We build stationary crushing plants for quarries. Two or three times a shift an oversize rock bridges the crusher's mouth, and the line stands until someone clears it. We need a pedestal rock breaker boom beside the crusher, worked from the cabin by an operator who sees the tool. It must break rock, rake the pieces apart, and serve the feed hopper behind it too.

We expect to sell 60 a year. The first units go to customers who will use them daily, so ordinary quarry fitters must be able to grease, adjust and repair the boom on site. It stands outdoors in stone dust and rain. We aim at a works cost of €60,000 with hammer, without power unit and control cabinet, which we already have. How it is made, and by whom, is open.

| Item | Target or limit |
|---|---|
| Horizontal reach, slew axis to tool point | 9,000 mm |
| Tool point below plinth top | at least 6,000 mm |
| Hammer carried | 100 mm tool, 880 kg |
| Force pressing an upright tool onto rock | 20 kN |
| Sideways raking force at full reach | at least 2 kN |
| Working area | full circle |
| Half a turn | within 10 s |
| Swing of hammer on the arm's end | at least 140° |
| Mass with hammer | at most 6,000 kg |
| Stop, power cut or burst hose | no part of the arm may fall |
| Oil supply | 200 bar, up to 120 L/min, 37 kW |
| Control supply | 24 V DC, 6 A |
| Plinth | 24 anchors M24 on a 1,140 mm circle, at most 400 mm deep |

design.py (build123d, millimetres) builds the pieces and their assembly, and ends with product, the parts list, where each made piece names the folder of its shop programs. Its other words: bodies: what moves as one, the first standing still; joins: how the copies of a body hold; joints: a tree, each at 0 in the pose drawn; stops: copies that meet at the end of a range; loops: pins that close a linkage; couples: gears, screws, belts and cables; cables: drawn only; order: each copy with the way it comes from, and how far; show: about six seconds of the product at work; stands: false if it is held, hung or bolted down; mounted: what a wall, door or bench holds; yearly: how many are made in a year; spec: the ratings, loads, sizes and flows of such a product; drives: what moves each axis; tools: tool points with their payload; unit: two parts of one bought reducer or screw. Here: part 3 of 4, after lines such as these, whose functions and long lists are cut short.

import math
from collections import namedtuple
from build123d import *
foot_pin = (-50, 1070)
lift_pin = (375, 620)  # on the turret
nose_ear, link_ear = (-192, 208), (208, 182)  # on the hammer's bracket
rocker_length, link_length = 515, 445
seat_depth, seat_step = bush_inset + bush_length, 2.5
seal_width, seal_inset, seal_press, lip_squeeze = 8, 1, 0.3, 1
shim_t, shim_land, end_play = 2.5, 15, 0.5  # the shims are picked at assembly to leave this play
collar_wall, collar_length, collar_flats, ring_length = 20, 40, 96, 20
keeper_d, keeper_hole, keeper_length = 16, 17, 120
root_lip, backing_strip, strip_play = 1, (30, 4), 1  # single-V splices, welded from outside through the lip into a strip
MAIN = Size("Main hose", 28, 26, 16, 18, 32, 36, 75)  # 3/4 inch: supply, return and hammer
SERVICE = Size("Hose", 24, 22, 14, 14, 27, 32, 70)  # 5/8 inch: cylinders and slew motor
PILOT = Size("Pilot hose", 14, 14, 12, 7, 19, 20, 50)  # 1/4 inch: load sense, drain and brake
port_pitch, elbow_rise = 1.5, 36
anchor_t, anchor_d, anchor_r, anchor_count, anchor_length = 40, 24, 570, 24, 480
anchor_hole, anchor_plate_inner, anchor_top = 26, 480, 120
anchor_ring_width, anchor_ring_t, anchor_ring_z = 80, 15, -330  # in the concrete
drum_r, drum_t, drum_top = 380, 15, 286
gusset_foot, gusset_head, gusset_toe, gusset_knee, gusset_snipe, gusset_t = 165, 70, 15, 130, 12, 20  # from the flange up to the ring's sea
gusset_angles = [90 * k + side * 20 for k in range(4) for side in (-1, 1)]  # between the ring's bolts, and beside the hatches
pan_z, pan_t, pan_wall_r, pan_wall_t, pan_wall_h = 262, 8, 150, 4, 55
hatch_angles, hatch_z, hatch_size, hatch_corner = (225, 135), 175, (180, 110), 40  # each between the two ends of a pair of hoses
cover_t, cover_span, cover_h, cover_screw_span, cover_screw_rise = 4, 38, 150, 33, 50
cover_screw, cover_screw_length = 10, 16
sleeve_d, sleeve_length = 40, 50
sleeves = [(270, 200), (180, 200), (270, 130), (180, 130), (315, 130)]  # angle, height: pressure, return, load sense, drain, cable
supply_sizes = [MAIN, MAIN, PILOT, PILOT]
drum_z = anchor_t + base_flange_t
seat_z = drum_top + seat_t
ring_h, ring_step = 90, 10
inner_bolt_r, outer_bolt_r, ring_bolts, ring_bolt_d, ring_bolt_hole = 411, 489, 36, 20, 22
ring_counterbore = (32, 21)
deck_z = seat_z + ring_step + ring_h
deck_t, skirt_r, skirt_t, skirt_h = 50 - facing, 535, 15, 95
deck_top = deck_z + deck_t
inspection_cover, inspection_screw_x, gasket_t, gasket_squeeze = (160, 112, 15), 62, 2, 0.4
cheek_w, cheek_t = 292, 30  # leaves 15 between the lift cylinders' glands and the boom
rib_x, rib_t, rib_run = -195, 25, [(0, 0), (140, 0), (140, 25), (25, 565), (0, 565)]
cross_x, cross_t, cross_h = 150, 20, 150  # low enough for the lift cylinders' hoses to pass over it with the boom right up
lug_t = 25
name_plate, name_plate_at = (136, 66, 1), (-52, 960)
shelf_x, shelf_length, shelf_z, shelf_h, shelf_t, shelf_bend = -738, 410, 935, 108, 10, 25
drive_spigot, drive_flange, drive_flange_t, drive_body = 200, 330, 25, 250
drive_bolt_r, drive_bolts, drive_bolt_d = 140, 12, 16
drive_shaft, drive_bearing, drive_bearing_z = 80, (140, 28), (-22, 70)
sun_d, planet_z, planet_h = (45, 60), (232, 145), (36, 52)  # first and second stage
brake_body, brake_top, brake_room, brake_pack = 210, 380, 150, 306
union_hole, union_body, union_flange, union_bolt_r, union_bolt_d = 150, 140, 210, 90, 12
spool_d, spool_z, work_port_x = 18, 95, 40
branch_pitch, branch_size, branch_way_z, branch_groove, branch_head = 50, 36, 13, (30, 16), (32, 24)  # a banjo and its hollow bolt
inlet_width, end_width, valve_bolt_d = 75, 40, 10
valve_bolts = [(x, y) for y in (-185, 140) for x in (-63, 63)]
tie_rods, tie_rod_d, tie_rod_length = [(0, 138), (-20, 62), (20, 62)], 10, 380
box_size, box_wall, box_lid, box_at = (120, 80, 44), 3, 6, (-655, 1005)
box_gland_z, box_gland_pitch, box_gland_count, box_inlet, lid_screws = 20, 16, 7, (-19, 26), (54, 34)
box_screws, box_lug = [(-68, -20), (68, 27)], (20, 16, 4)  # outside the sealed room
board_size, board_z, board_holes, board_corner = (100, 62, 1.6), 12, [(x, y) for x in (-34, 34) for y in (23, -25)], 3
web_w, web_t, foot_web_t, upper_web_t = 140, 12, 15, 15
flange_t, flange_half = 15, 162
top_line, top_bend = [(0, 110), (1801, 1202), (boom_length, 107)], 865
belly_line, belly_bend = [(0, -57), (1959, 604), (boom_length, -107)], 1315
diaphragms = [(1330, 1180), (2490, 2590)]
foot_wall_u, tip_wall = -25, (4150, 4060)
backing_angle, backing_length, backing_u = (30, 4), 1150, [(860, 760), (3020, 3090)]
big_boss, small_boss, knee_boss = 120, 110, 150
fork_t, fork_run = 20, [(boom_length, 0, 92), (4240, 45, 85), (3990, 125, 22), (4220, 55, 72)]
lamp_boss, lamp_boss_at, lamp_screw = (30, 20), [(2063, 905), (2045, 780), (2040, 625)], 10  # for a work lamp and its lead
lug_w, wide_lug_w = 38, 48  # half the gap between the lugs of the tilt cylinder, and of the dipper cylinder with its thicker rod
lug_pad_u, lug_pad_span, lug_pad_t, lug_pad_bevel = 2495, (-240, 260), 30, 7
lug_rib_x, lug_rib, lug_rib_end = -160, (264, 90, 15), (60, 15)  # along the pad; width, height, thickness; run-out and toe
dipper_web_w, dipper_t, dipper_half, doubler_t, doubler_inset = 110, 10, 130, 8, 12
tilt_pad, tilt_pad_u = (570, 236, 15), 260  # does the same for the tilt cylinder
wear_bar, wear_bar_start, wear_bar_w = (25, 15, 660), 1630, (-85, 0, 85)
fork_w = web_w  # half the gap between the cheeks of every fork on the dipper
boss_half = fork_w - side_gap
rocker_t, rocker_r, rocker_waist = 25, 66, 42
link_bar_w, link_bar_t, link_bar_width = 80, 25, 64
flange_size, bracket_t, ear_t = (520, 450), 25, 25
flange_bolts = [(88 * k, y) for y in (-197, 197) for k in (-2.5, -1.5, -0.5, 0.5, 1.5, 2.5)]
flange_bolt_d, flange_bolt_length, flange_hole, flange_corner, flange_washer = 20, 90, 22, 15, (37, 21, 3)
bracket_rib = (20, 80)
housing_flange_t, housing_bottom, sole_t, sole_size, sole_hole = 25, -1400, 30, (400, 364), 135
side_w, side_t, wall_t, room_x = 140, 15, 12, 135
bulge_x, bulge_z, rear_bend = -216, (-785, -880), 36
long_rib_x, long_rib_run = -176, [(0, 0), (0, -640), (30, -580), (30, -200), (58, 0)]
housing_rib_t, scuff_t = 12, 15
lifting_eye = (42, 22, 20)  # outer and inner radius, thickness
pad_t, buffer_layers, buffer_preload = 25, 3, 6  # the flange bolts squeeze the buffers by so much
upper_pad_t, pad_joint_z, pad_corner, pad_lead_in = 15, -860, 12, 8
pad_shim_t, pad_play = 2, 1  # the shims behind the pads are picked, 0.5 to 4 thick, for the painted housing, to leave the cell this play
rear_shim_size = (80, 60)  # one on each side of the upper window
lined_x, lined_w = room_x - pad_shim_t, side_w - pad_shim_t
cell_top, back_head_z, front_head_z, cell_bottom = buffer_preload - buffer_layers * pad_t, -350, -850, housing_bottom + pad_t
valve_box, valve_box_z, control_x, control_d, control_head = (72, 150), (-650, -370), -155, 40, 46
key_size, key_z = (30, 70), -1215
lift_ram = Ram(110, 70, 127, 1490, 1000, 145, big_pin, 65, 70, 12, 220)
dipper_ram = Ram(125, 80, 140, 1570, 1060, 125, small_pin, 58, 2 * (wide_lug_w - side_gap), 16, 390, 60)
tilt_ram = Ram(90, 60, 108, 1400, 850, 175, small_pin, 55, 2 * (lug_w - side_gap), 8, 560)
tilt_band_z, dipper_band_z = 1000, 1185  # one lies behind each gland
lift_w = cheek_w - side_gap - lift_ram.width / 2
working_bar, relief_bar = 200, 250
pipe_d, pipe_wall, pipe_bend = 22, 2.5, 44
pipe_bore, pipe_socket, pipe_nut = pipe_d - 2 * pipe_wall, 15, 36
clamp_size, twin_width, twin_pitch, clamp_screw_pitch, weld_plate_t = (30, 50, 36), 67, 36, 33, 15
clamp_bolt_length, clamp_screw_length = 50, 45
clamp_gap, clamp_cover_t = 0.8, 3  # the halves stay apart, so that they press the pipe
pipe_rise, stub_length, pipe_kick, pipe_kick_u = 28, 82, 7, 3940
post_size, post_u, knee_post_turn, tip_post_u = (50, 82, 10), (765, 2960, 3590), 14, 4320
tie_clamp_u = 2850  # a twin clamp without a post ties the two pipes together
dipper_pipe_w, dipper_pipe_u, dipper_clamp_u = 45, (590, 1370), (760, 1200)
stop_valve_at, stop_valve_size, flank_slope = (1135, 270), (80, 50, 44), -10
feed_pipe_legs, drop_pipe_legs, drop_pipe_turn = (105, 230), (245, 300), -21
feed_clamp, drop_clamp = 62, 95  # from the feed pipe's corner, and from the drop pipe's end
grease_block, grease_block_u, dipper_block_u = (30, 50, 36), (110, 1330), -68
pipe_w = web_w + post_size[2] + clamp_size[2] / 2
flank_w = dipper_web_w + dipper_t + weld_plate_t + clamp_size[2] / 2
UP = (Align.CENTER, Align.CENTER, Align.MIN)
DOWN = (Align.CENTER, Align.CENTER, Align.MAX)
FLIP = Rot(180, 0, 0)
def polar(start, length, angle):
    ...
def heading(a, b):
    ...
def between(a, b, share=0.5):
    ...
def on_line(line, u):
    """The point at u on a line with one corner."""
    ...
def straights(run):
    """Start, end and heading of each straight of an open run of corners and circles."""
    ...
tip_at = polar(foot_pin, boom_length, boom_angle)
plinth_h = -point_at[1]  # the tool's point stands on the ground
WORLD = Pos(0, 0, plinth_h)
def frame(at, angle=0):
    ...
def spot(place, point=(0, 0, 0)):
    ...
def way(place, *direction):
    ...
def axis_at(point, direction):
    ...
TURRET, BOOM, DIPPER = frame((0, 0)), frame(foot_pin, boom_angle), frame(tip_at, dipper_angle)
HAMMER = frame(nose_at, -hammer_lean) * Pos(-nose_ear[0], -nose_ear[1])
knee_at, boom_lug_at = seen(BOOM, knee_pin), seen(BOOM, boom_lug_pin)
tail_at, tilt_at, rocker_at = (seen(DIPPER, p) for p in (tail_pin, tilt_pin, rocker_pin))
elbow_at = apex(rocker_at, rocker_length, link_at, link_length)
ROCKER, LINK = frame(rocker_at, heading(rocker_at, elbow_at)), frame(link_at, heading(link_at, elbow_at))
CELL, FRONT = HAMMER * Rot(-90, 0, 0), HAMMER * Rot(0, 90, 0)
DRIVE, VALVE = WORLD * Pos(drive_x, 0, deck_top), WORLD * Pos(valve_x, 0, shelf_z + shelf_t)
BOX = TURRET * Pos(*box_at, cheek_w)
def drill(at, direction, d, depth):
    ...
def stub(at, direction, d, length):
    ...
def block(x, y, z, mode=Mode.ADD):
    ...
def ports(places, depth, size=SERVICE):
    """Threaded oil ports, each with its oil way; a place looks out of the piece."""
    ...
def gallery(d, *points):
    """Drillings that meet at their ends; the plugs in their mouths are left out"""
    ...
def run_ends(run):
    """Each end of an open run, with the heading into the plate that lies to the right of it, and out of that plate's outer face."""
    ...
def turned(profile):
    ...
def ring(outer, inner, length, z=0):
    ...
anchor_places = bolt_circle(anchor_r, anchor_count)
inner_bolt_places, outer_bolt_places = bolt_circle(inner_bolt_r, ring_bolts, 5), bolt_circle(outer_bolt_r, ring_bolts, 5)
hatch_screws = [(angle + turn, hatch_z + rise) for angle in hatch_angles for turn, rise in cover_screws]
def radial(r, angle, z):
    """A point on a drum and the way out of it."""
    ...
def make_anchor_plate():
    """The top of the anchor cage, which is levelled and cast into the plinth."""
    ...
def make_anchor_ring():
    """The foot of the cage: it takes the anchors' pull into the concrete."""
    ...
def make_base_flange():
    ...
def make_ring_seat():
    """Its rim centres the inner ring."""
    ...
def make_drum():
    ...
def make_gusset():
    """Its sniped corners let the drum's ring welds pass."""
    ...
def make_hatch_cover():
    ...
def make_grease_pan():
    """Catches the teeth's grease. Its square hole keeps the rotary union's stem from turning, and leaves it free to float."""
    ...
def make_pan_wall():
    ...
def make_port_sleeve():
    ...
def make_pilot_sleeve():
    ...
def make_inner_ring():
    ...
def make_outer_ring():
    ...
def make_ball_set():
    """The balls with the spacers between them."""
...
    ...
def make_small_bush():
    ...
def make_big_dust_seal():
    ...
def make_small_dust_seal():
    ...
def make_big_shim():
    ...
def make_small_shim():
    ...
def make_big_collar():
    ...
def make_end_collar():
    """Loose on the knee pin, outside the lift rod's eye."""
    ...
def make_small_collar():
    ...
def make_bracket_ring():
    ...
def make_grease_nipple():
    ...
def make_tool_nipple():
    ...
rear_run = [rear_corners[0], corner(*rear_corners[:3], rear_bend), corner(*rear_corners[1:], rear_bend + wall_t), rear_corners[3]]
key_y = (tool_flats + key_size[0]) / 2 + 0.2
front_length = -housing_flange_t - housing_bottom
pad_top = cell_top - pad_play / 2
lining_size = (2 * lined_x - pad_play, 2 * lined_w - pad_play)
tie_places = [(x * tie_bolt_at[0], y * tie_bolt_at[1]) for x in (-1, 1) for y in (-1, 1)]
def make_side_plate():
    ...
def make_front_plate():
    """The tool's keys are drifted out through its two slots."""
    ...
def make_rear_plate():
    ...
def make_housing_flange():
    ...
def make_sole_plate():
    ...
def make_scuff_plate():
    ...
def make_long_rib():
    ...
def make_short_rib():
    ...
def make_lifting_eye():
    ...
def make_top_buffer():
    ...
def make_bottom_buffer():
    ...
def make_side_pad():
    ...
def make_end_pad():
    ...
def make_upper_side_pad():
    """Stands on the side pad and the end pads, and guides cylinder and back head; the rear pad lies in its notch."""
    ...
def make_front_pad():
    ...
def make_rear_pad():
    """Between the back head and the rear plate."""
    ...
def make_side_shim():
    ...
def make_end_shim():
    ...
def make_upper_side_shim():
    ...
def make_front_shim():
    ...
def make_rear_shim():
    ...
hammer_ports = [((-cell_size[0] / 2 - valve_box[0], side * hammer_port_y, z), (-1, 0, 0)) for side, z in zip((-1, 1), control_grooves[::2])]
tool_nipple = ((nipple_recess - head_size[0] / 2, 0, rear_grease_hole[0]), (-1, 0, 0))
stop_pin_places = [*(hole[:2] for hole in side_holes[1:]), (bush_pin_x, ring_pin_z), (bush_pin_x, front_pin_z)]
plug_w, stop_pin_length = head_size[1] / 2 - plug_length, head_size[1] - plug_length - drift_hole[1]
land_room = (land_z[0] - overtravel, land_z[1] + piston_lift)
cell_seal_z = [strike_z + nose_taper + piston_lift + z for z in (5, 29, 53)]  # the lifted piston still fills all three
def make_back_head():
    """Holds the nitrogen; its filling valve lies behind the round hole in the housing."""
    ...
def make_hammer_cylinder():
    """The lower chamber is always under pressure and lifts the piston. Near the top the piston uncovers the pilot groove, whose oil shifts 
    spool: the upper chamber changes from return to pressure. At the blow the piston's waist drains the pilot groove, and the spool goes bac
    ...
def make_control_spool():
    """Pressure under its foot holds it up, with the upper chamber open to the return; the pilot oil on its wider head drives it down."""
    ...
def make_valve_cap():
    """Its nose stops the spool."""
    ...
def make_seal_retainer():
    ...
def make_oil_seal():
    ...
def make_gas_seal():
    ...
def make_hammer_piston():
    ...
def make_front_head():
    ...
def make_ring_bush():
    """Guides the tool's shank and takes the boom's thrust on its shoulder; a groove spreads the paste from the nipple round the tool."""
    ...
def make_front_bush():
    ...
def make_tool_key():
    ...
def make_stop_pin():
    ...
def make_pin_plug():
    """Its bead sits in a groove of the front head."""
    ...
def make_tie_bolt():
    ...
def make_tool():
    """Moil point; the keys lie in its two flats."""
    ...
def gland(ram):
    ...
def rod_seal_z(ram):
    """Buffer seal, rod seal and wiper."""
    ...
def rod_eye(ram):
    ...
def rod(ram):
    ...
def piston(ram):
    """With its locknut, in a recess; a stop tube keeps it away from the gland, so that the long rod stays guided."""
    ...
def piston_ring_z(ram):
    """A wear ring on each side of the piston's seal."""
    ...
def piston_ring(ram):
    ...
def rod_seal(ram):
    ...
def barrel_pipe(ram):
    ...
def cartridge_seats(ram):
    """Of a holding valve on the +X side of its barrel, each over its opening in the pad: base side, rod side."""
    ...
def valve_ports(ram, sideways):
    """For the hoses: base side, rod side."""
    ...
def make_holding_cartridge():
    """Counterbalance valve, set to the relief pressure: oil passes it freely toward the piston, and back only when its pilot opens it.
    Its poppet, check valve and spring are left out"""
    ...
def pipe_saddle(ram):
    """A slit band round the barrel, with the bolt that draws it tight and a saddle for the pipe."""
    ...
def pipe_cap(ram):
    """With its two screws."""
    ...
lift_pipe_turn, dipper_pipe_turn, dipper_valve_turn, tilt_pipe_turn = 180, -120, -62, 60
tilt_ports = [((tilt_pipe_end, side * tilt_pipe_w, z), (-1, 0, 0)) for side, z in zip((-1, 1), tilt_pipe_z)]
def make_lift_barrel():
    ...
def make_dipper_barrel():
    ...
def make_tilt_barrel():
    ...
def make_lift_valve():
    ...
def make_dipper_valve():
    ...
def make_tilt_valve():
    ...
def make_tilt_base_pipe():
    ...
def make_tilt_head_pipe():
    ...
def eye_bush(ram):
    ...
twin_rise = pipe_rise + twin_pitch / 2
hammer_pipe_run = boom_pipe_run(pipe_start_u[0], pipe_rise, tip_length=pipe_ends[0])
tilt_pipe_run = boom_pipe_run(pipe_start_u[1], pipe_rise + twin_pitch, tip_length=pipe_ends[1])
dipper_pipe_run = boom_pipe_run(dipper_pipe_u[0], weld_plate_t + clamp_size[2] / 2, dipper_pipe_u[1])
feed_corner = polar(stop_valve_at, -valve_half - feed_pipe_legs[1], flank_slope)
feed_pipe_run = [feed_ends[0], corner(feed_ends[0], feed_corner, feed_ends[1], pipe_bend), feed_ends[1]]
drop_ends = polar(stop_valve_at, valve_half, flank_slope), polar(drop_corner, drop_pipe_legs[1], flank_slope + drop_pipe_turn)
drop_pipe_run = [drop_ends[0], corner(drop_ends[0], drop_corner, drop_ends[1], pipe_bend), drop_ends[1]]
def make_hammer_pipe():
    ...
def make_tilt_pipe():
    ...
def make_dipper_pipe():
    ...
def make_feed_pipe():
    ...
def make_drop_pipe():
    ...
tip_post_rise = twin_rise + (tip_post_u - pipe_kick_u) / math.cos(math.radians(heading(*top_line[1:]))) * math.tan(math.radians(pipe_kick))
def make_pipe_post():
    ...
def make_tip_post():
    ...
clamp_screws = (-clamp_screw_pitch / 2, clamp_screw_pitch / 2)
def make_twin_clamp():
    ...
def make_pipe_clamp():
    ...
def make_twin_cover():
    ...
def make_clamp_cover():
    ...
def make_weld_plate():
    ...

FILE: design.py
def make_stop_valve():
    length, width, height = stop_valve_size
    axis = clamp_size[2] / 2
    with BuildPart() as part:
        Box(length - 30, width, clamp_size[2], align=UP)
        stub((-length / 2, 0, axis), (1, 0, 0), clamp_size[2] - 2, length)
        stub((0, 0, axis), (0, 0, 1), 14, height + 4 - axis)  # spindle
        drill((-length / 2, 0, axis), (1, 0, 0), pipe_bore, length)
        for side in (-1, 1):
            drill((side * length / 2, 0, axis), (-side, 0, 0), pipe_d, pipe_socket)
        for y in clamp_screws:
            drill((0, y, 0), (0, 0, 1), 6.6, height)
    return part.part


def ferrule(size):
    r, neck = size.ferrule / 2, size.way / 2 + 3
    return turned([(0, 0), (neck, 0), (neck, 22), (r - 1, 22), (r, 25), (r, size.length), (0, size.length)])


def hose_end(size):
    """With a cutting-ring nut for a pipe."""
    with BuildPart() as part:
        hexagon(pipe_nut, pipe_socket + 12, -pipe_socket)
        add(ferrule(size))
        drill((0, 0, -pipe_socket), (0, 0, 1), pipe_d, pipe_socket)
        Hole(size.way / 2)
    return part.part


def hose_stud(size):
    """With a swivel stud for a port."""
    with BuildPart() as part:
        stub((0, 0, 0), (0, 0, -1), size.port, size.thread)
        hexagon(size.flats, 16)
        add(ferrule(size))
        Hole(size.way / 2)
    return part.part


def elbow_outlet(size):
    return axis_at((size.way / 2 + 4, 0, elbow_rise), (1, 0, 0))


def hose_elbow(size):
    """With a swivel stud; the hose leaves along X."""
    half = size.way / 2 + 4
    with BuildPart() as part:
        stub((0, 0, 0), (0, 0, -1), size.port, size.thread)
        hexagon(size.flats, 16)
        block((-half, half), (-half, half), (16, elbow_rise + half))
        add(ferrule(size).moved(elbow_outlet(size)))
        gallery(size.way, (0, 0, -size.thread), (0, 0, elbow_rise), (half + size.length, 0, elbow_rise))
    return part.part


def make_branch():
    """A banjo: it is turned to where its hose lies, and stands still while its bolt is tightened. Its two seal rings are left out"""
    half, (groove_d, groove_h) = branch_size / 2, branch_groove
    with BuildPart() as part:
        block((-half, branch_pitch + half), (-half, half), (0, branch_size))
        fillet(part.edges().filter_by(Axis.Z), 8)
        drill((0, 0, 0), (0, 0, 1), SERVICE.port + 0.2, branch_size)
        drill((0, 0, branch_way_z - groove_h / 2), (0, 0, 1), groove_d, groove_h)
        ports(tee_ports[1:], branch_size - branch_way_z + SERVICE.way / 2)
        gallery(SERVICE.way - 2, (0, 0, branch_way_z), (branch_pitch, 0, branch_way_z))
    return part.part


def make_branch_bolt():
    """Hollow, with a port in its head and a cross hole to the banjo's groove."""
    with BuildPart() as part:
        stub((0, 0, -SERVICE.thread), (0, 0, 1), SERVICE.port, SERVICE.thread + branch_size)
        hexagon(*branch_head, branch_size)
        ports(tee_ports[:1], branch_head[1] + branch_size + SERVICE.thread)
        drill((-SERVICE.port, 0, branch_way_z), (1, 0, 0), SERVICE.way - 4, 2 * SERVICE.port)
    return part.part


def make_grease_block():
    with BuildPart() as part:
        Box(*grease_block, align=UP)
        for y in (-8, 8):
            stub((-grease_block[0] / 2 - 12, y, grease_block[2] / 2), (1, 0, 0), 10, grease_block[0] + 24)
        for y in clamp_screws:
            drill((0, y, 0), (0, 0, 1), 6.6, grease_block[2])
    return part.part


def make_cable_socket():
    return turned([(6.5, -MAIN.thread), (MAIN.port / 2, -MAIN.thread), (MAIN.port / 2, 0), (17, 0), (17, 12), (14, 12), (14, 38), (11, 38), (11, 20),
                   (6.5, 20)])


# ======== Standard parts

def hexagon(flats, height, z=0, mode=Mode.ADD):
    with BuildSketch(Plane.XY.offset(z)) as shape:
        RegularPolygon(flats / 2, 6, major_radius=False)
    return extrude(shape.sketch, height, mode=mode)


HEXAGONS = {8: (13, 5.3, 6.8), 10: (16, 6.4, 8.4), 12: (18, 7.5, 10.8), 16: (24, 10, 14.8), 20: (30, 12.5, 18),
            24: (36, 15, 21.5)}  # flats, head, nut
SOCKETS = {3: (5.5, 2.5), 5: (8.5, 4), 6: (10, 5), 12: (18, 10), 16: (24, 14), 20: (30, 17)}  # head, key


def hex_bolt(d, length):
    with BuildPart() as part:
        Cylinder(d / 2, length, align=DOWN)
        hexagon(*HEXAGONS[d][:2])
    return part.part


def cap_screw(d, length):
    with BuildPart() as part:
        Cylinder(d / 2, length, align=DOWN)
        Cylinder(SOCKETS[d][0] / 2, d, align=UP)
        hexagon(SOCKETS[d][1], 0.55 * d, 0.45 * d, Mode.SUBTRACT)
    return part.part


def nut(d, locking=False):
    flats, _, height = HEXAGONS[d]
    with BuildPart() as part:
        hexagon(flats, height)
        if locking:
            Cylinder(0.47 * flats, 1.2 * d, align=UP)
        Hole(d / 2)
    return part.part


def threaded_rod(d, length):
    with BuildPart() as part:
        Cylinder(d / 2, length, align=DOWN)
    return part.part


# ======== Where the copies lie. Of a pair, the first is on the near side (-y).

def both(place, w, thickness):
    """A flat piece on each side of a link, its inner face at w."""
    return [place * Pos(0, 0, w), place * Pos(0, 0, -w - thickness)]


def ends(place, w):
    """A round piece on each side of a link, looking outward from w."""
    return [place * Pos(0, 0, w), place * FLIP * Pos(0, 0, w)]


def facing_in(place, w):
    """An upright piece on each side of a room, its back at w."""
    return [place * Rot(0, turn, 0) * Pos(0, 0, -w) for turn in (180, 0)]


def at(place, point, angle=0):
    return place * Pos(*point) * Rot(0, 0, angle)


def toward(a, b, w=0):
    """Z from a to b in the side view, X to the left of that, Y along the pins."""
    return frame(a, heading(a, b)) * Plane((0, 0, w), x_dir=(0, 1, 0), z_dir=(1, 0, 0)).location


def on_back(u, line=top_line):
    """On the outside of the boom's top plate."""
    along = heading(*line[:2]) if u < line[1][0] else heading(*line[1:])
    return at(BOOM, polar(on_line(line, u), flange_t, along + 90), along)


def on_dipper(u):
    """On the outside of the dipper's top plate."""
    start, end, along = dipper_top
    return at(DIPPER, polar(between(start, end, (u - start[0]) / (end[0] - start[0])), dipper_t, along - 90), along + 180)


def corner_angles(side):
    found = []
    for leg, pair in zip((slice(0, 2), slice(1, 3)), backing_u):
        for line, u, inward in zip((belly_line, top_line), pair, (90, -90)):
            x = Vector(*polar((0, 0), 1, heading(*line[leg]) + inward))
            found.append(BOOM * Plane((*on_line(line, u), side * web_w), x_dir=x, z_dir=x.cross(Vector(0, 0, -side))).location)
    return found


def halves(place):
    return [place, place * Pos(0, 0, clamp_size[2]) * FLIP]


LAY, STAND = Rot(-90, 0, 0), Rot(90, 0, 0)  # Z along v; Y along w
FOOT, LIFT, TIP = frame(foot_pin, 90), frame(lift_pin, 90), frame(tip_at, 90)
KNEE = frame(knee_at, heading(lift_pin, knee_at) - 90)  # its keepers' holes lie where the lift cylinders don't stress it
BOOM_LUG, TAIL, TILT = frame(boom_lug_at, 90), frame(tail_at, 90), frame(tilt_at, 100)
ROCKER_PIVOT, ELBOW = at(ROCKER, (0, 0), 90), at(ROCKER, (rocker_length, 0), 90)
NOSE, LINK_FOOT, LINK_HEAD = at(HAMMER, nose_ear, 90), at(HAMMER, link_ear, 90), at(LINK, (link_length, 0), -45)
lift_barrels = [toward(lift_pin, knee_at, side * lift_w) for side in (1, -1)]
lift_rods = [place * Pos(0, 0, math.dist(lift_pin, knee_at)) for place in lift_barrels]
DIPPER_BARREL, TILT_BARREL = toward(boom_lug_at, tail_at), toward(tilt_at, elbow_at)
DIPPER_ROD, TILT_ROD = DIPPER_BARREL * Pos(0, 0, math.dist(boom_lug_at, tail_at)), TILT_BARREL * Pos(0, 0, math.dist(tilt_at, elbow_at))
DIPPER_VALVE, DIPPER_BAND = DIPPER_BARREL * Rot(0, 0, dipper_valve_turn), DIPPER_BARREL * Rot(0, 0, dipper_pipe_turn) * Pos(0, 0, dipper_band_z)
TILT_BAND = TILT_BARREL * Rot(0, 0, tilt_pipe_turn) * Pos(0, 0, tilt_band_z)

turret_collars = [ends(FOOT, cheek_outside)[1], *ends(LIFT, cheek_outside)]
boom_collars = [*ends(KNEE, knee_boss_half), ends(TIP, fork_outside)[1]]
end_collars = ends(KNEE, cheek_w)
lug_pairs = [(BOOM_LUG, wide_lug_w), (TAIL, wide_lug_w), (TILT, lug_w)]
arm_collars = [*(ends(pivot, w + lug_t)[1] for pivot, w in lug_pairs), *(ends(pivot, ear_outside)[1] for pivot in (ROCKER_PIVOT, ELBOW))]
bracket_collars = [ends(pivot, ear_outside)[1] for pivot in (NOSE, LINK_FOOT)]
collars = turret_collars + boom_collars + end_collars + arm_collars + bracket_collars
keeper_bolts, keeper_nuts = ([place * axis_at((side * collar_flats / 2, 0, collar_length / 2), (side, 0, 0)) for place in collars]
                             for side in (1, -1))
lift_inner = lift_lug_w + lug_t
big_shims = [*ends(FOOT, cheek_w - shim_t), *ends(LIFT, lift_inner), *ends(LIFT, cheek_w - shim_t), *ends(KNEE, lift_inner),
             *ends(KNEE, cheek_w - shim_t), *ends(TIP, fork_w - shim_t)]
small_shims = [*(place for pivot, w in (*lug_pairs, (ELBOW, lug_w)) for place in ends(pivot, w - shim_t)),
               *(place for pivot in (ROCKER_PIVOT, ELBOW, NOSE, LINK_FOOT) for place in ends(pivot, fork_w - shim_t))]
big_bosses = [(FOOT, foot_boss_half), (TIP, boss_half)]
small_bosses = [(pivot, boss_half) for pivot in (ROCKER_PIVOT, NOSE, LINK_FOOT, LINK_HEAD)]
big_bushes, small_bushes = ([place for pivot, w in bosses for place in ends(pivot, w - seat_depth)] for bosses in (big_bosses, small_bosses))
big_seals, small_seals = ([place for pivot, w in bosses for place in ends(pivot, w - seal_inset - seal_width)]
                          for bosses in (big_bosses, small_bosses))
small_seals += [place * FLIP for place in ends(ELBOW, lug_w + seal_inset + seal_width)]
greased = [(FOOT, "foot"), (TIP, "tip"), (ROCKER_PIVOT, "rocker"), (ELBOW, "rocker"), (NOSE, "bracket"), (LINK_FOOT, "bracket")]
link_eyes = ends(LINK_HEAD, lug_w)
nipples = [*(pivot * Pos(0, 0, pins[kind].near) for pivot, kind in greased),
           *(place * axis_at((small_boss / 2, 0, link_eye_length / 2), (1, 0, 0)) for place in link_eyes)]
TOOL_NIPPLE = CELL * axis_at(*tool_nipple)

cage_nut_z = (anchor_ring_z + anchor_ring_t, anchor_ring_z - HEXAGONS[anchor_d][2])
flange_seats = (bracket_t + flange_washer[2], -housing_flange_t - flange_washer[2])
gussets = [WORLD * Rot(0, 0, angle) * Pos(drum_r, gusset_t / 2, drum_z) * STAND for angle in gusset_angles]
sleeve_places = [WORLD * axis_at(*radial(drum_r - drum_t / 2 - sleeve_length / 2, angle, z)) for angle, z in sleeves]
port_sleeves, pilot_sleeves = sleeve_places[:2] + sleeve_places[4:], sleeve_places[2:4]

INSPECTION = WORLD * Pos(0, 0, deck_top + gasket_t - gasket_squeeze)
cover_screw_places = [*(WORLD * axis_at(*radial(drum_r + cover_t, angle, z)) for angle, z in hatch_screws),
                      *(INSPECTION * Pos(*point, cover_t) for point in inspection_screws)]
cheek_ribs = [WORLD * Plane((rib_x - side * rib_t / 2, side * cheek_outside, deck_top), (0, side, 0), (side, 0, 0)).location for side in (-1, 1)]
drive_bearings = [DRIVE * Pos(0, 0, drive_bearing_z[0]), DRIVE * Pos(0, 0, drive_bearing_z[1] + drive_bearing[1]) * FLIP]
tie_rod_places = [VALVE * axis_at((x, (sum(bank_ends) + tie_rod_length) / 2, z), (0, 1, 0)) for x, z in tie_rods]
lid_screw_places = [(x * lid_screws[0], y * lid_screws[1]) for x in (-1, 1) for y in (-1, 1)]
sections = [VALVE * Pos(0, y) for y in section_y]
spools = [place * axis_at((0, 0, spool_z), (1, 0, 0)) for place in sections]
branches = [sections[1] * Pos(point) * Rot(0, 0, turn) for (point, _), turn in zip(work_ports, (180, 0))]
LUG_PAD = at(BOOM, on_line(top_line, lug_pad_u), back_way) * LAY
knee_post_way = heading(*top_line[:2]) - knee_post_turn
posts = [on_back(post_u[0]), at(BOOM, polar(top_knee, top_bend + flange_t, knee_post_way + 90), knee_post_way), *map(on_back, post_u[1:])]
twin_seats = [*(at(place, (0, twin_rise)) for place in posts), at(on_back(tip_post_u), (0, tip_post_rise), pipe_kick),
              at(on_back(tie_clamp_u), (0, twin_rise))]
twin_clamps = [place for seat in twin_seats for place in ends(seat, web_w + post_size[2])]
tie_clamp_backs = [place * FLIP for place in twin_clamps[-2:]]
boom_pads = [*(on_back(u) * Pos(0, 0, side * dipper_pipe_w) * LAY for u in dipper_clamp_u for side in (1, -1)),
             *(on_back(u) * Pos(0, 0, w) * LAY for u, w in zip(grease_block_u, (105, -105)))]
drop_way = flank_slope + drop_pipe_turn
pad_seats = [(polar(drop_ends[1], -drop_clamp, drop_way), drop_way), (stop_valve_at, flank_slope),
             (polar(feed_corner, feed_clamp, flank_slope), flank_slope)]
drop_pads, valve_pads, feed_pads = (ends(at(DIPPER, *seat), dipper_web_w + dipper_t) for seat in pad_seats)
dipper_pads = [*drop_pads, *valve_pads, on_dipper(dipper_block_u) * Pos(0, 0, -98) * LAY, *feed_pads]
pad_tops = [place * Pos(0, 0, weld_plate_t) for place in boom_pads + dipper_pads]
pipe_clamps, stop_valves, grease_blocks = pad_tops[:4] + pad_tops[6:8] + pad_tops[11:], pad_tops[8:10], pad_tops[4:6] + pad_tops[10:11]
pad_screws = [place * Pos(0, y, clamp_size[2] + clamp_cover_t * (place in pipe_clamps)) for place in pad_tops for y in clamp_screws]
wear_bar_middle = polar(between(*dipper_belly[:2], (wear_bar_start - dipper_belly[0][0]) / (dipper_belly[1][0] - dipper_belly[0][0])),
                        wear_bar[2] / 2, dipper_belly[2])
WEAR_BAR = at(DIPPER, polar(wear_bar_middle, dipper_t + wear_bar[1] / 2, dipper_belly[2] - 90), dipper_belly[2])
backing_strips = [at(DIPPER, polar(end, -backing_strip[1] / 2, outward), inward) * Pos(0, 0, -strip_length / 2)
                  for run in (dipper_top_run, dipper_belly_run) for end, inward, outward in run_ends(run)]
rear_shims = [FRONT * Pos(side * (lining_size[1] - rear_shim_size[0]) / 2, pad_top - rear_shim_size[1] / 2, bulge_x) for side in (-1, 1)]
slant = straights(rear_run)[1]
LIFTING_EYE = at(HAMMER, polar(between(*slant[:2]), wall_t, slant[2] - 90), slant[2] + 180)


def housing_ribs(x):
    return [CELL * Plane((x - side * housing_rib_t / 2, side * (side_w + side_t), -housing_flange_t), x_dir=(0, side, 0), z_dir=(side, 0, 0)).location
            for side in (-1, 1)]


# ======== Hoses: each runs from a fitting, past its points, to a fitting

Fitting = namedtuple("Fitting", "size kind body host place")
Hose = namedtuple("Hose", "start points end")


def in_port(size, body, host, place, port):
    return Fitting(size, "stud", body, host, place * axis_at(*port))


def on_pipe(size, body, host, place, run, last):
    start, end, along = straights(run)[-1 if last else 0]
    return Fitting(size, "end", body, host, place * axis_at((*(end if last else start), 0), (*polar((0, 0), 1 if last else -1, along), 0)))


def via(body, place, *points):
    return [(body, spot(place, point)) for point in points]


# Over the valve bank to the boom's back, near side and far: dipper, tilt, hammer. With the boom right down, each has 9% of slack or more.
arches = [[[(-680, -10, 1450), (-750, -5, 1875), (-620, -15, 2065), (-385, -30, 2105)],
           [(-775, 10, 1630), (-760, -35, 1865), (-635, -90, 2015), (-420, -130, 2065)],
           [(-710, 110, 1600), (-725, 40, 1785), (-650, -140, 1985), (-405, -250, 2030)]],
          [[(-750, 25, 1660), (-735, 30, 1860), (-605, 30, 2010), (-390, 35, 2055)],
           [(-715, 60, 1510), (-770, 100, 1915), (-635, 135, 2110), (-400, 160, 2150)],
           [(-770, 125, 1740), (-715, 115, 1955), (-560, 110, 2090), (-355, 120, 2100)]]]
lift_sag = [(-310, 900), (-260, 670), (-140, 550), (-20, 595)]  # between the cheeks: paid out as the boom sinks
lift_rises = [(65, 715), (70, 825)]  # base side and rod side, behind the cross plate
lift_crests = [[(-530, -115, 1345), (-405, -95, 1380)], [(-490, 30, 1390), (-490, 85, 1325)]]
drum_loop = [(266, 210), (156, 258), (46, 222)]  # along and across the sleeve: a U from its elbow to the union's stem
bank_runs = [[(-290, -228, 520), (-480, -215, 555), (-580, -160, 720)], [(-290, -192, 565), (-500, -180, 520), (-635, -152, 690)],
             [(-290, -170, 635), (-460, -160, 665), (-535, -150, 790)]]
hoses = []
for size, (angle, z), host, sleeve, port in zip(supply_sizes, sleeves, ("Port sleeve-1", "Port sleeve-2", "Pilot sleeve-1", "Pilot sleeve-2"),
                                                sleeve_places, stem_ports):
    inward = Plane(spot(sleeve), x_dir=radial(1, angle - 90, 0)[1], z_dir=way(sleeve, 0, 0, -1)).location
    hoses.append(Hose(Fitting(size, "elbow", "base", host, inward), via("base", WORLD * Rot(0, 0, angle), *((a, -b, z) for a, b in drum_loop)),
                      in_port(size, "base", "Union stem-1", WORLD, port)))
for size, port, points, inlet in zip(supply_sizes, union_ports, bank_runs, inlet_ports):
    hoses.append(Hose(in_port(size, "turret", "Union housing-1", WORLD, port), via("turret", WORLD, *points),
                      in_port(size, "turret", "Valve inlet-1", VALVE, inlet)))
hoses.append(Hose(in_port(PILOT, "turret", "Union housing-1", WORLD, union_ports[3]), via("turret", WORLD, (-200, 170, 730), (-290, 215, 905)),
                  in_port(PILOT, "turret", "Motor housing-1", DRIVE, motor_drain)))
hoses.append(Hose(in_port(PILOT, "turret", "Cushion valve-1", DRIVE, shuttle_port), via("turret", WORLD, (-120, 0, 975), (-72, 0, 880)),
                  in_port(PILOT, "turret", "Brake housing-1", DRIVE, brake_port)))
hammer_lines = [in_port(MAIN, "turret", "Hammer section-1", sections[4], work_ports[0]), in_port(MAIN, "turret", "Valve end-1", VALVE, return_port)]
for k, side in enumerate((1, -1)):
    n = k + 1
    hoses.append(Hose(in_port(SERVICE, "turret", "Valve section-1", sections[0], work_ports[k]),
                      via("turret", WORLD, ((-455, -110, 1430), (-385, -65, 1305))[k]),
                      in_port(SERVICE, "turret", "Cushion valve-1", DRIVE, motor_ports[k])))
    for line in (0, 1):
        y = -side * (cheek_w - 64 + 36 * line)
        points = via("turret", WORLD, lift_crests[k][line], (-375 + 30 * line, 0.9 * y, 1165), *((x, y, z + 40 * line) for x, z in lift_sag),
                     (lift_rises[line][0], y, lift_rises[line][1]))
        hoses.append(Hose(in_port(SERVICE, "turret", f"{('Branch bolt', 'Branch')[k]}-{line + 1}", branches[line], tee_ports[k]), points,
                          in_port(SERVICE, f"lift barrel {n}", f"Lift valve-{n}", lift_barrels[k], valve_ports(lift_ram, True)[line])))
    dipper_pipe, boom_pipe, flank_pipe = BOOM * Pos(0, 0, side * dipper_pipe_w), BOOM * Pos(0, 0, side * pipe_w), DIPPER * Pos(0, 0, side * flank_w)
    for arch, (start, name, place, run) in zip(arches[k], (
            (in_port(SERVICE, "turret", "Valve section-3", sections[2], work_ports[k]), "Dipper pipe", dipper_pipe, dipper_pipe_run),
            (in_port(SERVICE, "turret", "Valve section-4", sections[3], work_ports[1 - k]), "Tilt pipe", boom_pipe, tilt_pipe_run),
            (hammer_lines[k], "Hammer pipe", boom_pipe, hammer_pipe_run))):
        hoses.append(Hose(start, via("turret", WORLD, *arch), on_pipe(start.size, "boom", f"{name}-{n}", place, run, False)))
    hoses.append(Hose(on_pipe(SERVICE, "boom", f"Dipper pipe-{n}", dipper_pipe, dipper_pipe_run, True),
                      via("boom", BOOM, (1836, 1175, 45 * side), (2210, 1285 - 50 * k, -25 - 35 * k), (2570, 1165 - 40 * k, -72 - 30 * k)),
                      in_port(SERVICE, "dipper barrel", "Dipper valve-1", DIPPER_VALVE, valve_ports(dipper_ram, False)[1 - k])))
    hoses.append(Hose(on_pipe(SERVICE, "boom", f"Tilt pipe-{n}", boom_pipe, tilt_pipe_run, True),
                      via("boom", BOOM, (4580, 215, side * 208))
                      + via("dipper", DIPPER, (130, 128, side * 232), (409, 20, side * 215), (665, -15, side * 195), (775, 150, side * 178)),
                      Fitting(SERVICE, "end", "tilt barrel", ("Tilt head pipe-1", "Tilt base pipe-1")[k], TILT_BARREL * axis_at(*tilt_ports[1 - k]))))
    hoses.append(Hose(on_pipe(MAIN, "boom", f"Hammer pipe-{n}", boom_pipe, hammer_pipe_run, True),
                      via("dipper", DIPPER, (120, 145, side * 192), (275, 5, side * 180), (476, -155, side * 170), (690, -172, side * 160),
                          (818, -20, side * 148)),
                      on_pipe(MAIN, "dipper", f"Feed pipe-{n}", flank_pipe, feed_pipe_run, False)))
    loop = [[(2150, -300, 320), (2565, -560, 430)], [(2105, -375, -125), (2370, -580, -45)]][k]
    hoses.append(Hose(on_pipe(MAIN, "dipper", f"Drop pipe-{n}", flank_pipe, drop_pipe_run, True),
                      via("dipper", DIPPER, *loop) + via("hammer", HAMMER, [(-550, -325, 260), (-605, -265, -30)][k]),
                      in_port(MAIN, "hammer", "Hammer cylinder-1", CELL, hammer_ports[k])))
fitting_places, fittings = {}, {}  # by the name of the piece, and of the copy
for fitting in (fitting for hose in hoses for fitting in (hose.start, hose.end)):
    name = f"{fitting.size.name} {fitting.kind}"
    fitting_places.setdefault(name, []).append(fitting.place)
    fittings[f"{name}-{len(fitting_places[name])}"] = fitting

if __name__ == "__main__":
    EYE = Rot(90, 0, 0)

    def copies(piece, places):
        return [place * piece for place in places]

    def stacked(places, heights):
        return [place * Pos(0, 0, z) for place in places for z in heights]

    def round_about(place, points, z):
        return [place * Pos(*point, z) for point in points]

    assembly = Compound(children=[
        WORLD * make_anchor_plate(),  # Anchor plate-1
        *copies(threaded_rod(anchor_d, anchor_length), round_about(WORLD, anchor_places, anchor_top)),  # Anchor
        WORLD * Pos(0, 0, anchor_ring_z) * make_anchor_ring(),  # Anchor ring-1
        *copies(nut(anchor_d), [place for z in cage_nut_z for place in round_about(WORLD, anchor_places, z)]),  # Cage nut
        *copies(ring(44, 25, 4), round_about(WORLD, anchor_places, drum_z)),  # Anchor washer
        *copies(nut(anchor_d, True), round_about(WORLD, anchor_places, drum_z + 4)),  # Anchor nut
        WORLD * Pos(0, 0, anchor_t) * make_base_flange(),  # Base flange-1
        WORLD * Pos(0, 0, drum_z) * make_drum(),  # Drum-1
        *copies(make_gusset(), gussets),  # Gusset
        WORLD * Pos(0, 0, drum_top) * make_ring_seat(),  # Ring seat-1
        WORLD * Pos(0, 0, pan_z) * make_grease_pan(),  # Grease pan-1
        WORLD * Pos(0, 0, pan_z + pan_t) * make_pan_wall(),  # Pan wall-1
        *copies(make_port_sleeve(), port_sleeves),  # Port sleeve
        *copies(make_pilot_sleeve(), pilot_sleeves),  # Pilot sleeve
        sleeve_places[4] * Pos(0, 0, sleeve_length) * make_cable_socket(),  # Cable socket-1
        *copies(make_hatch_cover(), [WORLD * Pos(0, 0, hatch_z) * Rot(0, 0, angle) for angle in hatch_angles]),  # Hatch cover
        *copies(hex_bolt(cover_screw, cover_screw_length), cover_screw_places),  # Cover screw
        WORLD * make_inner_ring(),  # Inner ring-1
        WORLD * make_outer_ring(),  # Outer ring-1
        WORLD * make_ball_set(),  # Ball set-1
        WORLD * make_upper_ring_seal(),  # Upper ring seal-1
        WORLD * make_lower_ring_seal(),  # Lower ring seal-1
        *copies(cap_screw(ring_bolt_d, 100), round_about(WORLD, inner_bolt_places, seat_z + ring_h - ring_counterbore[1])),  # Inner ring bolt
        *copies(hex_bolt(ring_bolt_d, 120), [place * FLIP for place in round_about(WORLD, outer_bolt_places, deck_z - ring_h)]),  # Outer ring bolt

        WORLD * Pos(0, 0, deck_z) * make_deck(),  # Deck-1
        WORLD * Pos(0, 0, deck_top - skirt_h) * make_skirt(),  # Skirt-1
        WORLD * Pos(0, 0, deck_top) * make_cover_gasket(),  # Cover gasket-1
        INSPECTION * make_inspection_cover(),  # Inspection cover-1
        *copies(make_cheek(), both(TURRET, cheek_w, cheek_t)),  # Cheek
        *copies(make_cheek_rib(), cheek_ribs),  # Cheek rib
        WORLD * Plane((cross_x, 0, deck_top + cross_h / 2), (0, 1, 0), (1, 0, 0)).location * make_cross_plate(),  # Cross plate-1
        *copies(make_lift_lug(), both(TURRET, lift_lug_w, lug_t)),  # Lift lug
        WORLD * Plane((shelf_x, 0, shelf_z), (0, 1, 0), (1, 0, 0)).location * make_valve_shelf(),  # Valve shelf-1
        TURRET * Pos(*name_plate_at, cheek_outside) * make_name_plate(),  # Name plate-1
        *copies(make_big_collar(), turret_collars),  # Turret collar

        DRIVE * make_gear_housing(),  # Gear housing-1
        *copies(make_bearing_cup(), drive_bearings),  # Bearing cup
        *copies(make_bearing_cone(), drive_bearings),  # Bearing cone
        DRIVE * make_shaft_seal(),  # Shaft seal-1
        DRIVE * make_pinion_shaft(),  # Pinion shaft-1
        *copies(make_second_planet(), round_about(DRIVE, planet_places(1), planet_z[1])),  # Second planet
        DRIVE * make_first_carrier(),  # First carrier-1
        *copies(make_first_planet(), round_about(DRIVE, planet_places(0), planet_z[0])),  # First planet
        DRIVE * make_motor_rotor(),  # Motor rotor-1
        DRIVE * make_brake_housing(),  # Brake housing-1
        *copies(make_brake_disc(), stacked([DRIVE], [brake_pack + 7 * k for k in range(3)])),  # Brake disc
        *copies(make_brake_plate(), stacked([DRIVE], [brake_pack + 4 + 7 * k for k in range(3)])),  # Brake plate
        DRIVE * make_brake_piston(),  # Brake piston-1
        DRIVE * make_motor_housing(),  # Motor housing-1
        DRIVE * make_cushion_valve(),  # Cushion valve-1
        DRIVE * make_shuttle_ball(),  # Shuttle ball-1
        *copies(cap_screw(drive_bolt_d, 50), round_about(DRIVE, drive_bolt_places, drive_flange_t)),  # Drive bolt
        WORLD * make_union_stem(),  # Union stem-1
        WORLD * make_union_housing(),  # Union housing-1
        WORLD * make_slip_ring(),  # Slip ring-1
        *copies(cap_screw(union_bolt_d, 35), round_about(WORLD, union_bolt_places, deck_top + 15)),  # Union bolt

        VALVE * make_valve_inlet(),  # Valve inlet-1
        VALVE * make_valve_end(),  # Valve end-1
        VALVE * Pos(unloader_at) * make_unloading_valve(),  # Unloading valve-1
        *copies(make_valve_section(), sections[:4]),  # Valve section
        sections[4] * make_hammer_section(),  # Hammer section-1
        *copies(make_valve_spool(), spools),  # Valve spool
        *copies(make_valve_solenoid(), sections),  # Valve solenoid
        *copies(make_lever_housing(), sections),  # Lever housing
        sections[0] * axis_at(lever_root, lever_way) * make_hand_lever(),  # Hand lever-1
        *copies(threaded_rod(tie_rod_d, tie_rod_length), tie_rod_places),  # Tie rod
        *copies(nut(tie_rod_d), [VALVE * axis_at((x, y, z), (0, y, 0)) for y in bank_ends for x, z in tie_rods]),  # Tie rod nut
        VALVE * axis_at(*sensor_port) * make_pressure_sensor(),  # Pressure sensor-1
        *copies(make_branch(), branches),  # Branch
        *copies(make_branch_bolt(), branches),  # Branch bolt
        *copies(hex_bolt(valve_bolt_d, 25), [place * FLIP for place in round_about(VALVE, valve_bolts, -shelf_t)]),  # Valve bolt
        BOX * make_junction_box(),  # Junction box-1
        BOX * Pos(0, 0, box_size[2]) * make_box_lid(),  # Box lid-1
        BOX * Pos(0, 0, board_z) * make_terminal_board(),  # Terminal board-1
        *copies(cap_screw(5, 12), round_about(BOX, box_screws, box_lug[2])),  # Box screw
        *copies(cap_screw(3, 8), round_about(BOX, board_holes, board_z + board_size[2])),  # Board screw
        *copies(cap_screw(3, 16), round_about(BOX, lid_screw_places, box_size[2] + box_lid)),  # Lid screw

        *copies(make_foot_web(), both(BOOM, web_w, foot_web_t)),  # Foot web
        *copies(make_lower_web(), both(BOOM, web_w, web_t)),  # Lower web
        *copies(make_knee_web(), both(BOOM, web_w, web_t)),  # Knee web
        *copies(make_upper_web(), both(BOOM, web_w, upper_web_t)),  # Upper web
        *copies(make_backing_angle(), corner_angles(1) + corner_angles(-1)),  # Backing angle
        BOOM * Pos(0, 0, -flange_half) * make_boom_top_plate(),  # Boom top plate-1
        at(BOOM, between(*tip_top_run), back_way) * LAY * make_tip_top_plate(),  # Tip top plate-1
        BOOM * Pos(0, 0, -flange_half) * make_boom_belly_plate(),  # Boom belly plate-1
        at(BOOM, between(*tip_belly_run), heading(*tip_belly_run)) * STAND * make_tip_belly_plate(),  # Tip belly plate-1
        BOOM * boom_bulkhead(*diaphragms[0])[0] * make_lower_diaphragm(),  # Lower diaphragm-1
        BOOM * boom_bulkhead(*diaphragms[1])[0] * make_upper_diaphragm(),  # Upper diaphragm-1
        BOOM * foot_bulkhead[0] * make_foot_wall(),  # Foot wall-1
        BOOM * boom_bulkhead(*tip_wall)[0] * make_tip_wall(),  # Tip wall-1
        FOOT * Pos(0, 0, -foot_boss_half) * make_foot_boss(),  # Foot boss-1
        KNEE * Pos(0, 0, -knee_boss_half) * make_knee_boss(),  # Knee boss-1
        *copies(make_knee_ring(), ends(KNEE, web_w + web_t)),  # Knee ring
        *copies(make_lamp_boss(), round_about(BOOM, lamp_boss_at, web_w + web_t)),  # Lamp boss
        *copies(make_fork_plate(), both(BOOM, web_w + upper_web_t, fork_t)),  # Fork plate
        LUG_PAD * make_lug_pad(),  # Lug pad-1
        LUG_PAD * Plane((lug_rib_x + lug_rib[2] / 2, 0, 0), (0, 1, 0), (-1, 0, 0)).location * make_lug_rib(),  # Lug rib-1
        *copies(make_boom_lug(), both(BOOM, wide_lug_w, lug_t)),  # Boom lug
        *copies(make_big_collar(), boom_collars),  # Boom collar
        *copies(make_pipe_post(), [place for seat in posts for place in both(seat, web_w, post_size[2])]),  # Pipe post
        *copies(make_tip_post(), both(on_back(tip_post_u), web_w, post_size[2])),  # Tip post

        *copies(make_dipper_web(), both(DIPPER, dipper_web_w, dipper_t)),  # Dipper web
        DIPPER * Pos(0, 0, -dipper_half) * make_dipper_top_plate(),  # Dipper top plate-1
        DIPPER * Pos(0, 0, -dipper_half) * make_dipper_belly_plate(),  # Dipper belly plate-1
        DIPPER * Pos(0, 0, -dipper_half) * make_nose_cap(),  # Nose cap-1
        DIPPER * dipper_bulkhead[0] * make_dipper_diaphragm(),  # Dipper diaphragm-1
        *copies(make_backing_strip(), backing_strips),  # Backing strip
        *copies(make_heel_doubler(), both(DIPPER, dipper_web_w + dipper_t, doubler_t)),  # Heel doubler
        *copies(make_nose_doubler(), both(DIPPER, dipper_web_w + dipper_t, doubler_t)),  # Nose doubler
        TIP * Pos(0, 0, -boss_half) * make_pivot_boss(),  # Pivot boss-1
        *copies(make_nose_boss(), [pivot * Pos(0, 0, -boss_half) for pivot in (ROCKER_PIVOT, NOSE, LINK_FOOT)]),  # Nose boss
        DIPPER * Pos(0, 0, -dipper_half) * make_tail_plate(),  # Tail plate-1
        on_dipper(tilt_pad_u) * LAY * make_tilt_pad(),  # Tilt pad-1
        *copies(make_tail_lug(), both(DIPPER, wide_lug_w, lug_t)),  # Tail lug
        *copies(make_tilt_lug(), both(DIPPER, lug_w, lug_t)),  # Tilt lug
        *copies(make_wear_bar(), [WEAR_BAR * Plane((-wear_bar[2] / 2, 0, w), (0, 0, 1), (1, 0, 0)).location for w in wear_bar_w]),  # Wear bar
        *copies(make_small_collar(), arm_collars),  # Arm collar
        *copies(make_rocker(), both(ROCKER, fork_w, rocker_t)),  # Rocker
        *copies(make_link_eye(), link_eyes),  # Link eye
        *copies(make_link_bar(), both(LINK, link_bar_w - link_bar_t / 2, link_bar_t)),  # Link bar

        CELL * make_bracket_plate(),  # Bracket plate-1
        *copies(make_bracket_ear(), both(HAMMER, fork_w, ear_t)),  # Bracket ear
        CELL * Plane((-bracket_rib[0] / 2, 0, bracket_t + bracket_rib[1] / 2), (0, 0, 1), (1, 0, 0)).location * make_bracket_rib(),  # Bracket rib-1
        *copies(make_small_collar(), bracket_collars),  # Bracket collar
        *copies(make_bracket_ring(), [pivot * Pos(0, 0, ear_outside) for pivot in (NOSE, LINK_FOOT)]),  # Bracket ring
        *copies(hex_bolt(flange_bolt_d, flange_bolt_length), round_about(CELL, flange_bolts, flange_seats[0])),  # Flange bolt
        *copies(nut(flange_bolt_d, True), [place * FLIP for place in round_about(CELL, flange_bolts, flange_seats[1])]),  # Flange nut
        *copies(ring(*flange_washer), [place for z in (bracket_t, flange_seats[1]) for place in round_about(CELL, flange_bolts, z)]),  # Flange washer
        CELL * Pos(0, 0, -housing_flange_t) * make_housing_flange(),  # Housing flange-1
        *copies(make_side_plate(), both(HAMMER, side_w, side_t)),  # Side plate
        CELL * Plane((room_x, 0, housing_bottom + front_length / 2), (0, 0, 1), (1, 0, 0)).location * make_front_plate(),  # Front plate-1
        HAMMER * Pos(0, 0, -side_w) * make_rear_plate(),  # Rear plate-1
        CELL * Pos(0, 0, housing_bottom - sole_t) * make_sole_plate(),  # Sole plate-1
        *copies(make_scuff_plate(), both(at(HAMMER, (0, housing_bottom)), side_w + side_t, scuff_t)),  # Scuff plate
        *copies(make_long_rib(), housing_ribs(long_rib_x)),  # Long rib
        *copies(make_short_rib(), housing_ribs(0)),  # Short rib
        LIFTING_EYE * Pos(0, 0, -lifting_eye[2] / 2) * make_lifting_eye(),  # Lifting eye-1
        *copies(make_top_buffer(), stacked([CELL], [cell_top + pad_t * k for k in range(buffer_layers)])),  # Top buffer
        CELL * Pos(0, 0, housing_bottom) * make_bottom_buffer(),  # Bottom buffer-1
        *copies(make_side_pad(), facing_in(HAMMER, lined_w)),  # Side pad
        *copies(make_end_pad(), facing_in(FRONT, lined_x)),  # End pad
        *copies(make_upper_side_pad(), both(HAMMER, lined_w - upper_pad_t, upper_pad_t)),  # Upper side pad
        FRONT * Pos(0, 0, lined_x - upper_pad_t) * make_front_pad(),  # Front pad-1
        CELL * Pos(0, 0, pad_top - pad_t) * make_rear_pad(),  # Rear pad-1

        *copies(make_side_shim(), both(HAMMER, lined_w, pad_shim_t)),  # Side shim
        *copies(make_end_shim(), both(FRONT, lined_x, pad_shim_t)),  # End shim
        *copies(make_upper_side_shim(), both(HAMMER, lined_w, pad_shim_t)),  # Upper side shim
        FRONT * Pos(0, 0, lined_x) * make_front_shim(),  # Front shim-1
        *copies(make_rear_shim(), rear_shims),  # Rear shim
        CELL * make_back_head(),  # Back head-1
        CELL * make_hammer_cylinder(),  # Hammer cylinder-1
        CELL * make_front_head(),  # Front head-1
        CELL * make_seal_retainer(),  # Seal retainer-1
        *copies(make_oil_seal(), stacked([CELL], cell_seal_z)),  # Oil seal
        *copies(make_gas_seal(), stacked([CELL], [land_room[1] + z for z in (10, 38)])),  # Gas seal
        CELL * Pos(control_x, 0) * make_control_spool(),  # Control spool-1
        CELL * Pos(control_x, 0) * make_valve_cap(),  # Valve cap-1
        CELL * make_hammer_piston(),  # Hammer piston-1
        CELL * make_ring_bush(),  # Ring bush-1
        CELL * make_front_bush(),  # Front bush-1
        *copies(make_tie_bolt(), round_about(CELL, tie_places, 0)),  # Tie bolt
        *copies(make_tool_key(), round_about(CELL, [(0, -key_y), (0, key_y)], key_z)),  # Tool key
        *copies(make_stop_pin(), round_about(HAMMER, stop_pin_places, plug_w)),  # Stop pin
        *copies(make_pin_plug(), round_about(HAMMER, stop_pin_places, plug_w)),  # Pin plug
        CELL * make_tool(),  # Tool-1

        *copies(make_lift_barrel(), lift_barrels),  # Lift barrel
        *copies(gland(lift_ram), lift_barrels),  # Lift gland
        *copies(rod_seal(lift_ram), stacked(lift_barrels, rod_seal_z(lift_ram))),  # Lift rod seal
        *copies(barrel_pipe(lift_ram), [place * Rot(0, 0, lift_pipe_turn) for place in lift_barrels]),  # Lift barrel pipe
        *copies(make_lift_valve(), lift_barrels),  # Lift valve
        *copies(make_holding_cartridge(), [place * axis_at(*seat) for place in lift_barrels for seat in cartridge_seats(lift_ram)]),  # Lift cartridge
        *copies(rod(lift_ram), lift_rods),  # Lift rod
        *copies(rod_eye(lift_ram), lift_rods),  # Lift rod eye
        *copies(piston(lift_ram), lift_rods),  # Lift piston
        *copies(piston_ring(lift_ram), stacked(lift_rods, piston_ring_z(lift_ram))),  # Lift piston ring
        *copies(eye_bush(lift_ram), [place * EYE for place in lift_barrels + lift_rods]),  # Lift eye bush
        DIPPER_BARREL * make_dipper_barrel(),  # Dipper barrel-1
        DIPPER_BARREL * gland(dipper_ram),  # Dipper gland-1
        *copies(rod_seal(dipper_ram), stacked([DIPPER_BARREL], rod_seal_z(dipper_ram))),  # Dipper rod seal
        DIPPER_BARREL * Rot(0, 0, dipper_pipe_turn) * barrel_pipe(dipper_ram),  # Dipper barrel pipe-1
        DIPPER_VALVE * make_dipper_valve(),  # Dipper valve-1
        *copies(make_holding_cartridge(), [DIPPER_VALVE * axis_at(*seat) for seat in cartridge_seats(dipper_ram)]),  # Dipper cartridge
        DIPPER_BAND * pipe_saddle(dipper_ram),  # Dipper pipe band-1
        DIPPER_BAND * pipe_cap(dipper_ram),  # Dipper pipe cap-1
        DIPPER_ROD * rod(dipper_ram),  # Dipper rod-1
        DIPPER_ROD * rod_eye(dipper_ram),  # Dipper rod eye-1
        DIPPER_ROD * piston(dipper_ram),  # Dipper piston-1
        *copies(piston_ring(dipper_ram), stacked([DIPPER_ROD], piston_ring_z(dipper_ram))),  # Dipper piston ring
        *copies(eye_bush(dipper_ram), [DIPPER_BARREL * EYE, DIPPER_ROD * EYE]),  # Dipper eye bush
        TILT_BARREL * make_tilt_barrel(),  # Tilt barrel-1
        TILT_BARREL * gland(tilt_ram),  # Tilt gland-1
        *copies(rod_seal(tilt_ram), stacked([TILT_BARREL], rod_seal_z(tilt_ram))),  # Tilt rod seal
        TILT_BARREL * Rot(0, 0, tilt_pipe_turn) * barrel_pipe(tilt_ram),  # Tilt barrel pipe-1
        TILT_BARREL * make_tilt_valve(),  # Tilt valve-1
        *copies(make_holding_cartridge(), [TILT_BARREL * axis_at(*seat) for seat in cartridge_seats(tilt_ram)]),  # Tilt cartridge
        TILT_BARREL * make_tilt_base_pipe(),  # Tilt base pipe-1
        TILT_BARREL * make_tilt_head_pipe(),  # Tilt head pipe-1
        TILT_BAND * pipe_saddle(tilt_ram),  # Tilt pipe band-1
        TILT_BAND * pipe_cap(tilt_ram),  # Tilt pipe cap-1
        TILT_ROD * rod(tilt_ram),  # Tilt rod-1
        TILT_ROD * rod_eye(tilt_ram),  # Tilt rod eye-1
        TILT_ROD * piston(tilt_ram),  # Tilt piston-1
        *copies(piston_ring(tilt_ram), stacked([TILT_ROD], piston_ring_z(tilt_ram))),  # Tilt piston ring
        *copies(eye_bush(tilt_ram), [TILT_BARREL * EYE, TILT_ROD * EYE]),  # Tilt eye bush

        FOOT * make_foot_pin(),  # Foot pin-1
        *copies(make_lift_pin(), [LIFT * FLIP, LIFT]),  # Lift pin
        KNEE * make_knee_pin(),  # Knee pin-1
        TIP * make_tip_pin(),  # Tip pin-1
        *copies(make_cylinder_pin(), [BOOM_LUG, TAIL]),  # Cylinder pin
        TILT * make_tilt_pin(),  # Tilt pin-1
        *copies(make_rocker_pin(), [ROCKER_PIVOT, ELBOW]),  # Rocker pin
        *copies(make_bracket_pin(), [NOSE, LINK_FOOT]),  # Bracket pin
        *copies(make_end_collar(), end_collars),  # End collar
        *copies(hex_bolt(keeper_d, keeper_length), keeper_bolts),  # Keeper bolt
        *copies(nut(keeper_d, True), keeper_nuts),  # Keeper nut
        *copies(make_big_bush(), big_bushes),  # Big bush
        *copies(make_small_bush(), small_bushes),  # Small bush
        *copies(make_big_dust_seal(), big_seals),  # Big dust seal
        *copies(make_small_dust_seal(), small_seals),  # Small dust seal
        *copies(make_big_shim(), big_shims),  # Big shim
        *copies(make_small_shim(), small_shims),  # Small shim
        *copies(make_grease_nipple(), nipples),  # Grease nipple
        TOOL_NIPPLE * make_tool_nipple(),  # Tool nipple-1

        *copies(make_hammer_pipe(), stacked([BOOM], (pipe_w, -pipe_w))),  # Hammer pipe
        *copies(make_tilt_pipe(), stacked([BOOM], (pipe_w, -pipe_w))),  # Tilt pipe
        *copies(make_dipper_pipe(), stacked([BOOM], (dipper_pipe_w, -dipper_pipe_w))),  # Dipper pipe
        *copies(make_feed_pipe(), stacked([DIPPER], (flank_w, -flank_w))),  # Feed pipe
        *copies(make_drop_pipe(), stacked([DIPPER], (flank_w, -flank_w))),  # Drop pipe
        *copies(make_twin_clamp(), [half for place in twin_clamps for half in halves(place)]),  # Twin clamp
        *copies(make_twin_cover(), stacked(twin_clamps, [clamp_size[2]]) + tie_clamp_backs),  # Twin cover
        *copies(hex_bolt(8, clamp_bolt_length), stacked(twin_clamps, [clamp_size[2] + clamp_cover_t])),  # Clamp bolt
        *copies(nut(8), stacked(tie_clamp_backs, [clamp_cover_t])),  # Clamp nut
        *copies(make_weld_plate(), boom_pads + dipper_pads),  # Weld plate
        *copies(make_pipe_clamp(), [half for place in pipe_clamps for half in halves(place)]),  # Pipe clamp
        *copies(make_clamp_cover(), stacked(pipe_clamps, [clamp_size[2]])),  # Clamp cover
        *copies(make_stop_valve(), stop_valves),  # Stop valve
        *copies(make_grease_block(), grease_blocks),  # Grease block
        *copies(cap_screw(6, clamp_screw_length), pad_screws),  # Clamp screw
        *copies(hose_end(SERVICE), fitting_places["Hose end"]),  # Hose end
        *copies(hose_stud(SERVICE), fitting_places["Hose stud"]),  # Hose stud
        *copies(hose_end(MAIN), fitting_places["Main hose end"]),  # Main hose end
        *copies(hose_stud(MAIN), fitting_places["Main hose stud"]),  # Main hose stud
        *copies(hose_elbow(MAIN), fitting_places["Main hose elbow"]),  # Main hose elbow
        *copies(hose_stud(PILOT), fitting_places["Pilot hose stud"]),  # Pilot hose stud
        *copies(hose_elbow(PILOT), fitting_places["Pilot hose elbow"]),  # Pilot hose elbow
    ])


# ======== The product

def named(name, *numbers):
    return [f"{name}-{n}" for n in numbers]


def first(name, count, start=1):
    return named(name, *range(start, start + count))


def xyz(point):
    return [round(c, 3) for c in point]


def in_space(point, w=0):
    return xyz((point[0], -w, point[1] + plinth_h))


RED, GREY, BLACK = "#dc1420 paint", "#cfd0d6 paint", "#1c1e24 paint"
STEEL, PIN_STEEL = "structural steel S355", "alloy steel 42CrMo4"


def made(name, finish, material=STEEL, folder=None):
    return {name: {"folder": folder or name.lower().replace(" ", "_"), "material": material, "finish": finish}}


def all_made(finish, *names, material=STEEL):
    return {key: value for name in names for key, value in made(name, finish, material).items()}


def thread(start, direction, length, d, pitch, male=False):
    return {"male": male, "d": d, "pitch": pitch, "from": xyz(start), "to": xyz(Vector(start) + Vector(direction) * length)}


def port_threads(places, *sizes):
    """One size for each place, or one for all."""
    return [thread(point, -Vector(out), size.thread + 2, size.port, port_pitch) for (point, out), size in zip(places, sizes * len(places))]


def stud_thread(size):
    return [thread((0, 0, 0), (0, 0, -1), size.thread, size.port, port_pitch, True)]


SEAL = "#2a62b8 plastic"
BY_FINISH = {"black rubber": "rubber NBR", SEAL: "TPU", "bronze": "phosphor bronze", "black plastic": "PA6", "stainless steel": "stainless steel 304",
             "nickel": "brass C360"}
BY_NAME = {name: material for material, names in {
    PIN_STEEL: ["Inner ring", "Outer ring", "Back head", "Hammer cylinder", "Front head", "Tie bolt", "Tool key", "Tool"],
    "case-hardening steel 16MnCr5": ["Pinion shaft", "First carrier", "First planet", "Second planet", "Valve spool", "Control spool",
                                     "Hammer piston", "Ring bush", "Front bush"],
    "bearing steel 100Cr6": ["Ball set", "Bearing cup", "Bearing cone", "Shuttle ball"],
    "ductile iron": ["Gear housing", "Brake housing", "Motor housing", "Union housing", "Valve section", "Hammer section",
                     "Valve inlet", "Valve end",
                     *(f"{name} {part}" for name in ("Lift", "Dipper", "Tilt") for part in ("gland", "piston"))],
    STEEL: ["Lift barrel", "Dipper barrel", "Tilt barrel"], "PP": ["Twin clamp", "Pipe clamp"], "PC": ["Junction box", "Box lid"]}.items()
           for name in names}


def unit(what, parts, threads=None):
    """The parts of one bought unit: {name: finish}. Each has its main material only"""
    return {name: {"bought": what, "finish": finish, "material": BY_NAME.get(name) or BY_FINISH.get(finish, "steel C45"),
                   **({"threads": threads[name]} if name in (threads or {}) else {})}
            for name, finish in parts.items()}


def ram_unit(name, ram, extras, threads=None):
    parts = {"barrel": BLACK, "gland": BLACK, "rod seal": SEAL, "rod": "chrome", "rod eye": BLACK, "piston": "steel", "piston ring": SEAL,
             "eye bush": "bronze", **extras}
    held = ", with double counterbalance valve" if "valve" in extras else ""
    return unit(f"hydraulic cylinder {ram.bore}/{ram.rod} x {ram.stroke}, {relief_bar // 10} MPa, cushioned{held}",
                {f"{name} {part}": finish for part, finish in parts.items()}, threads)
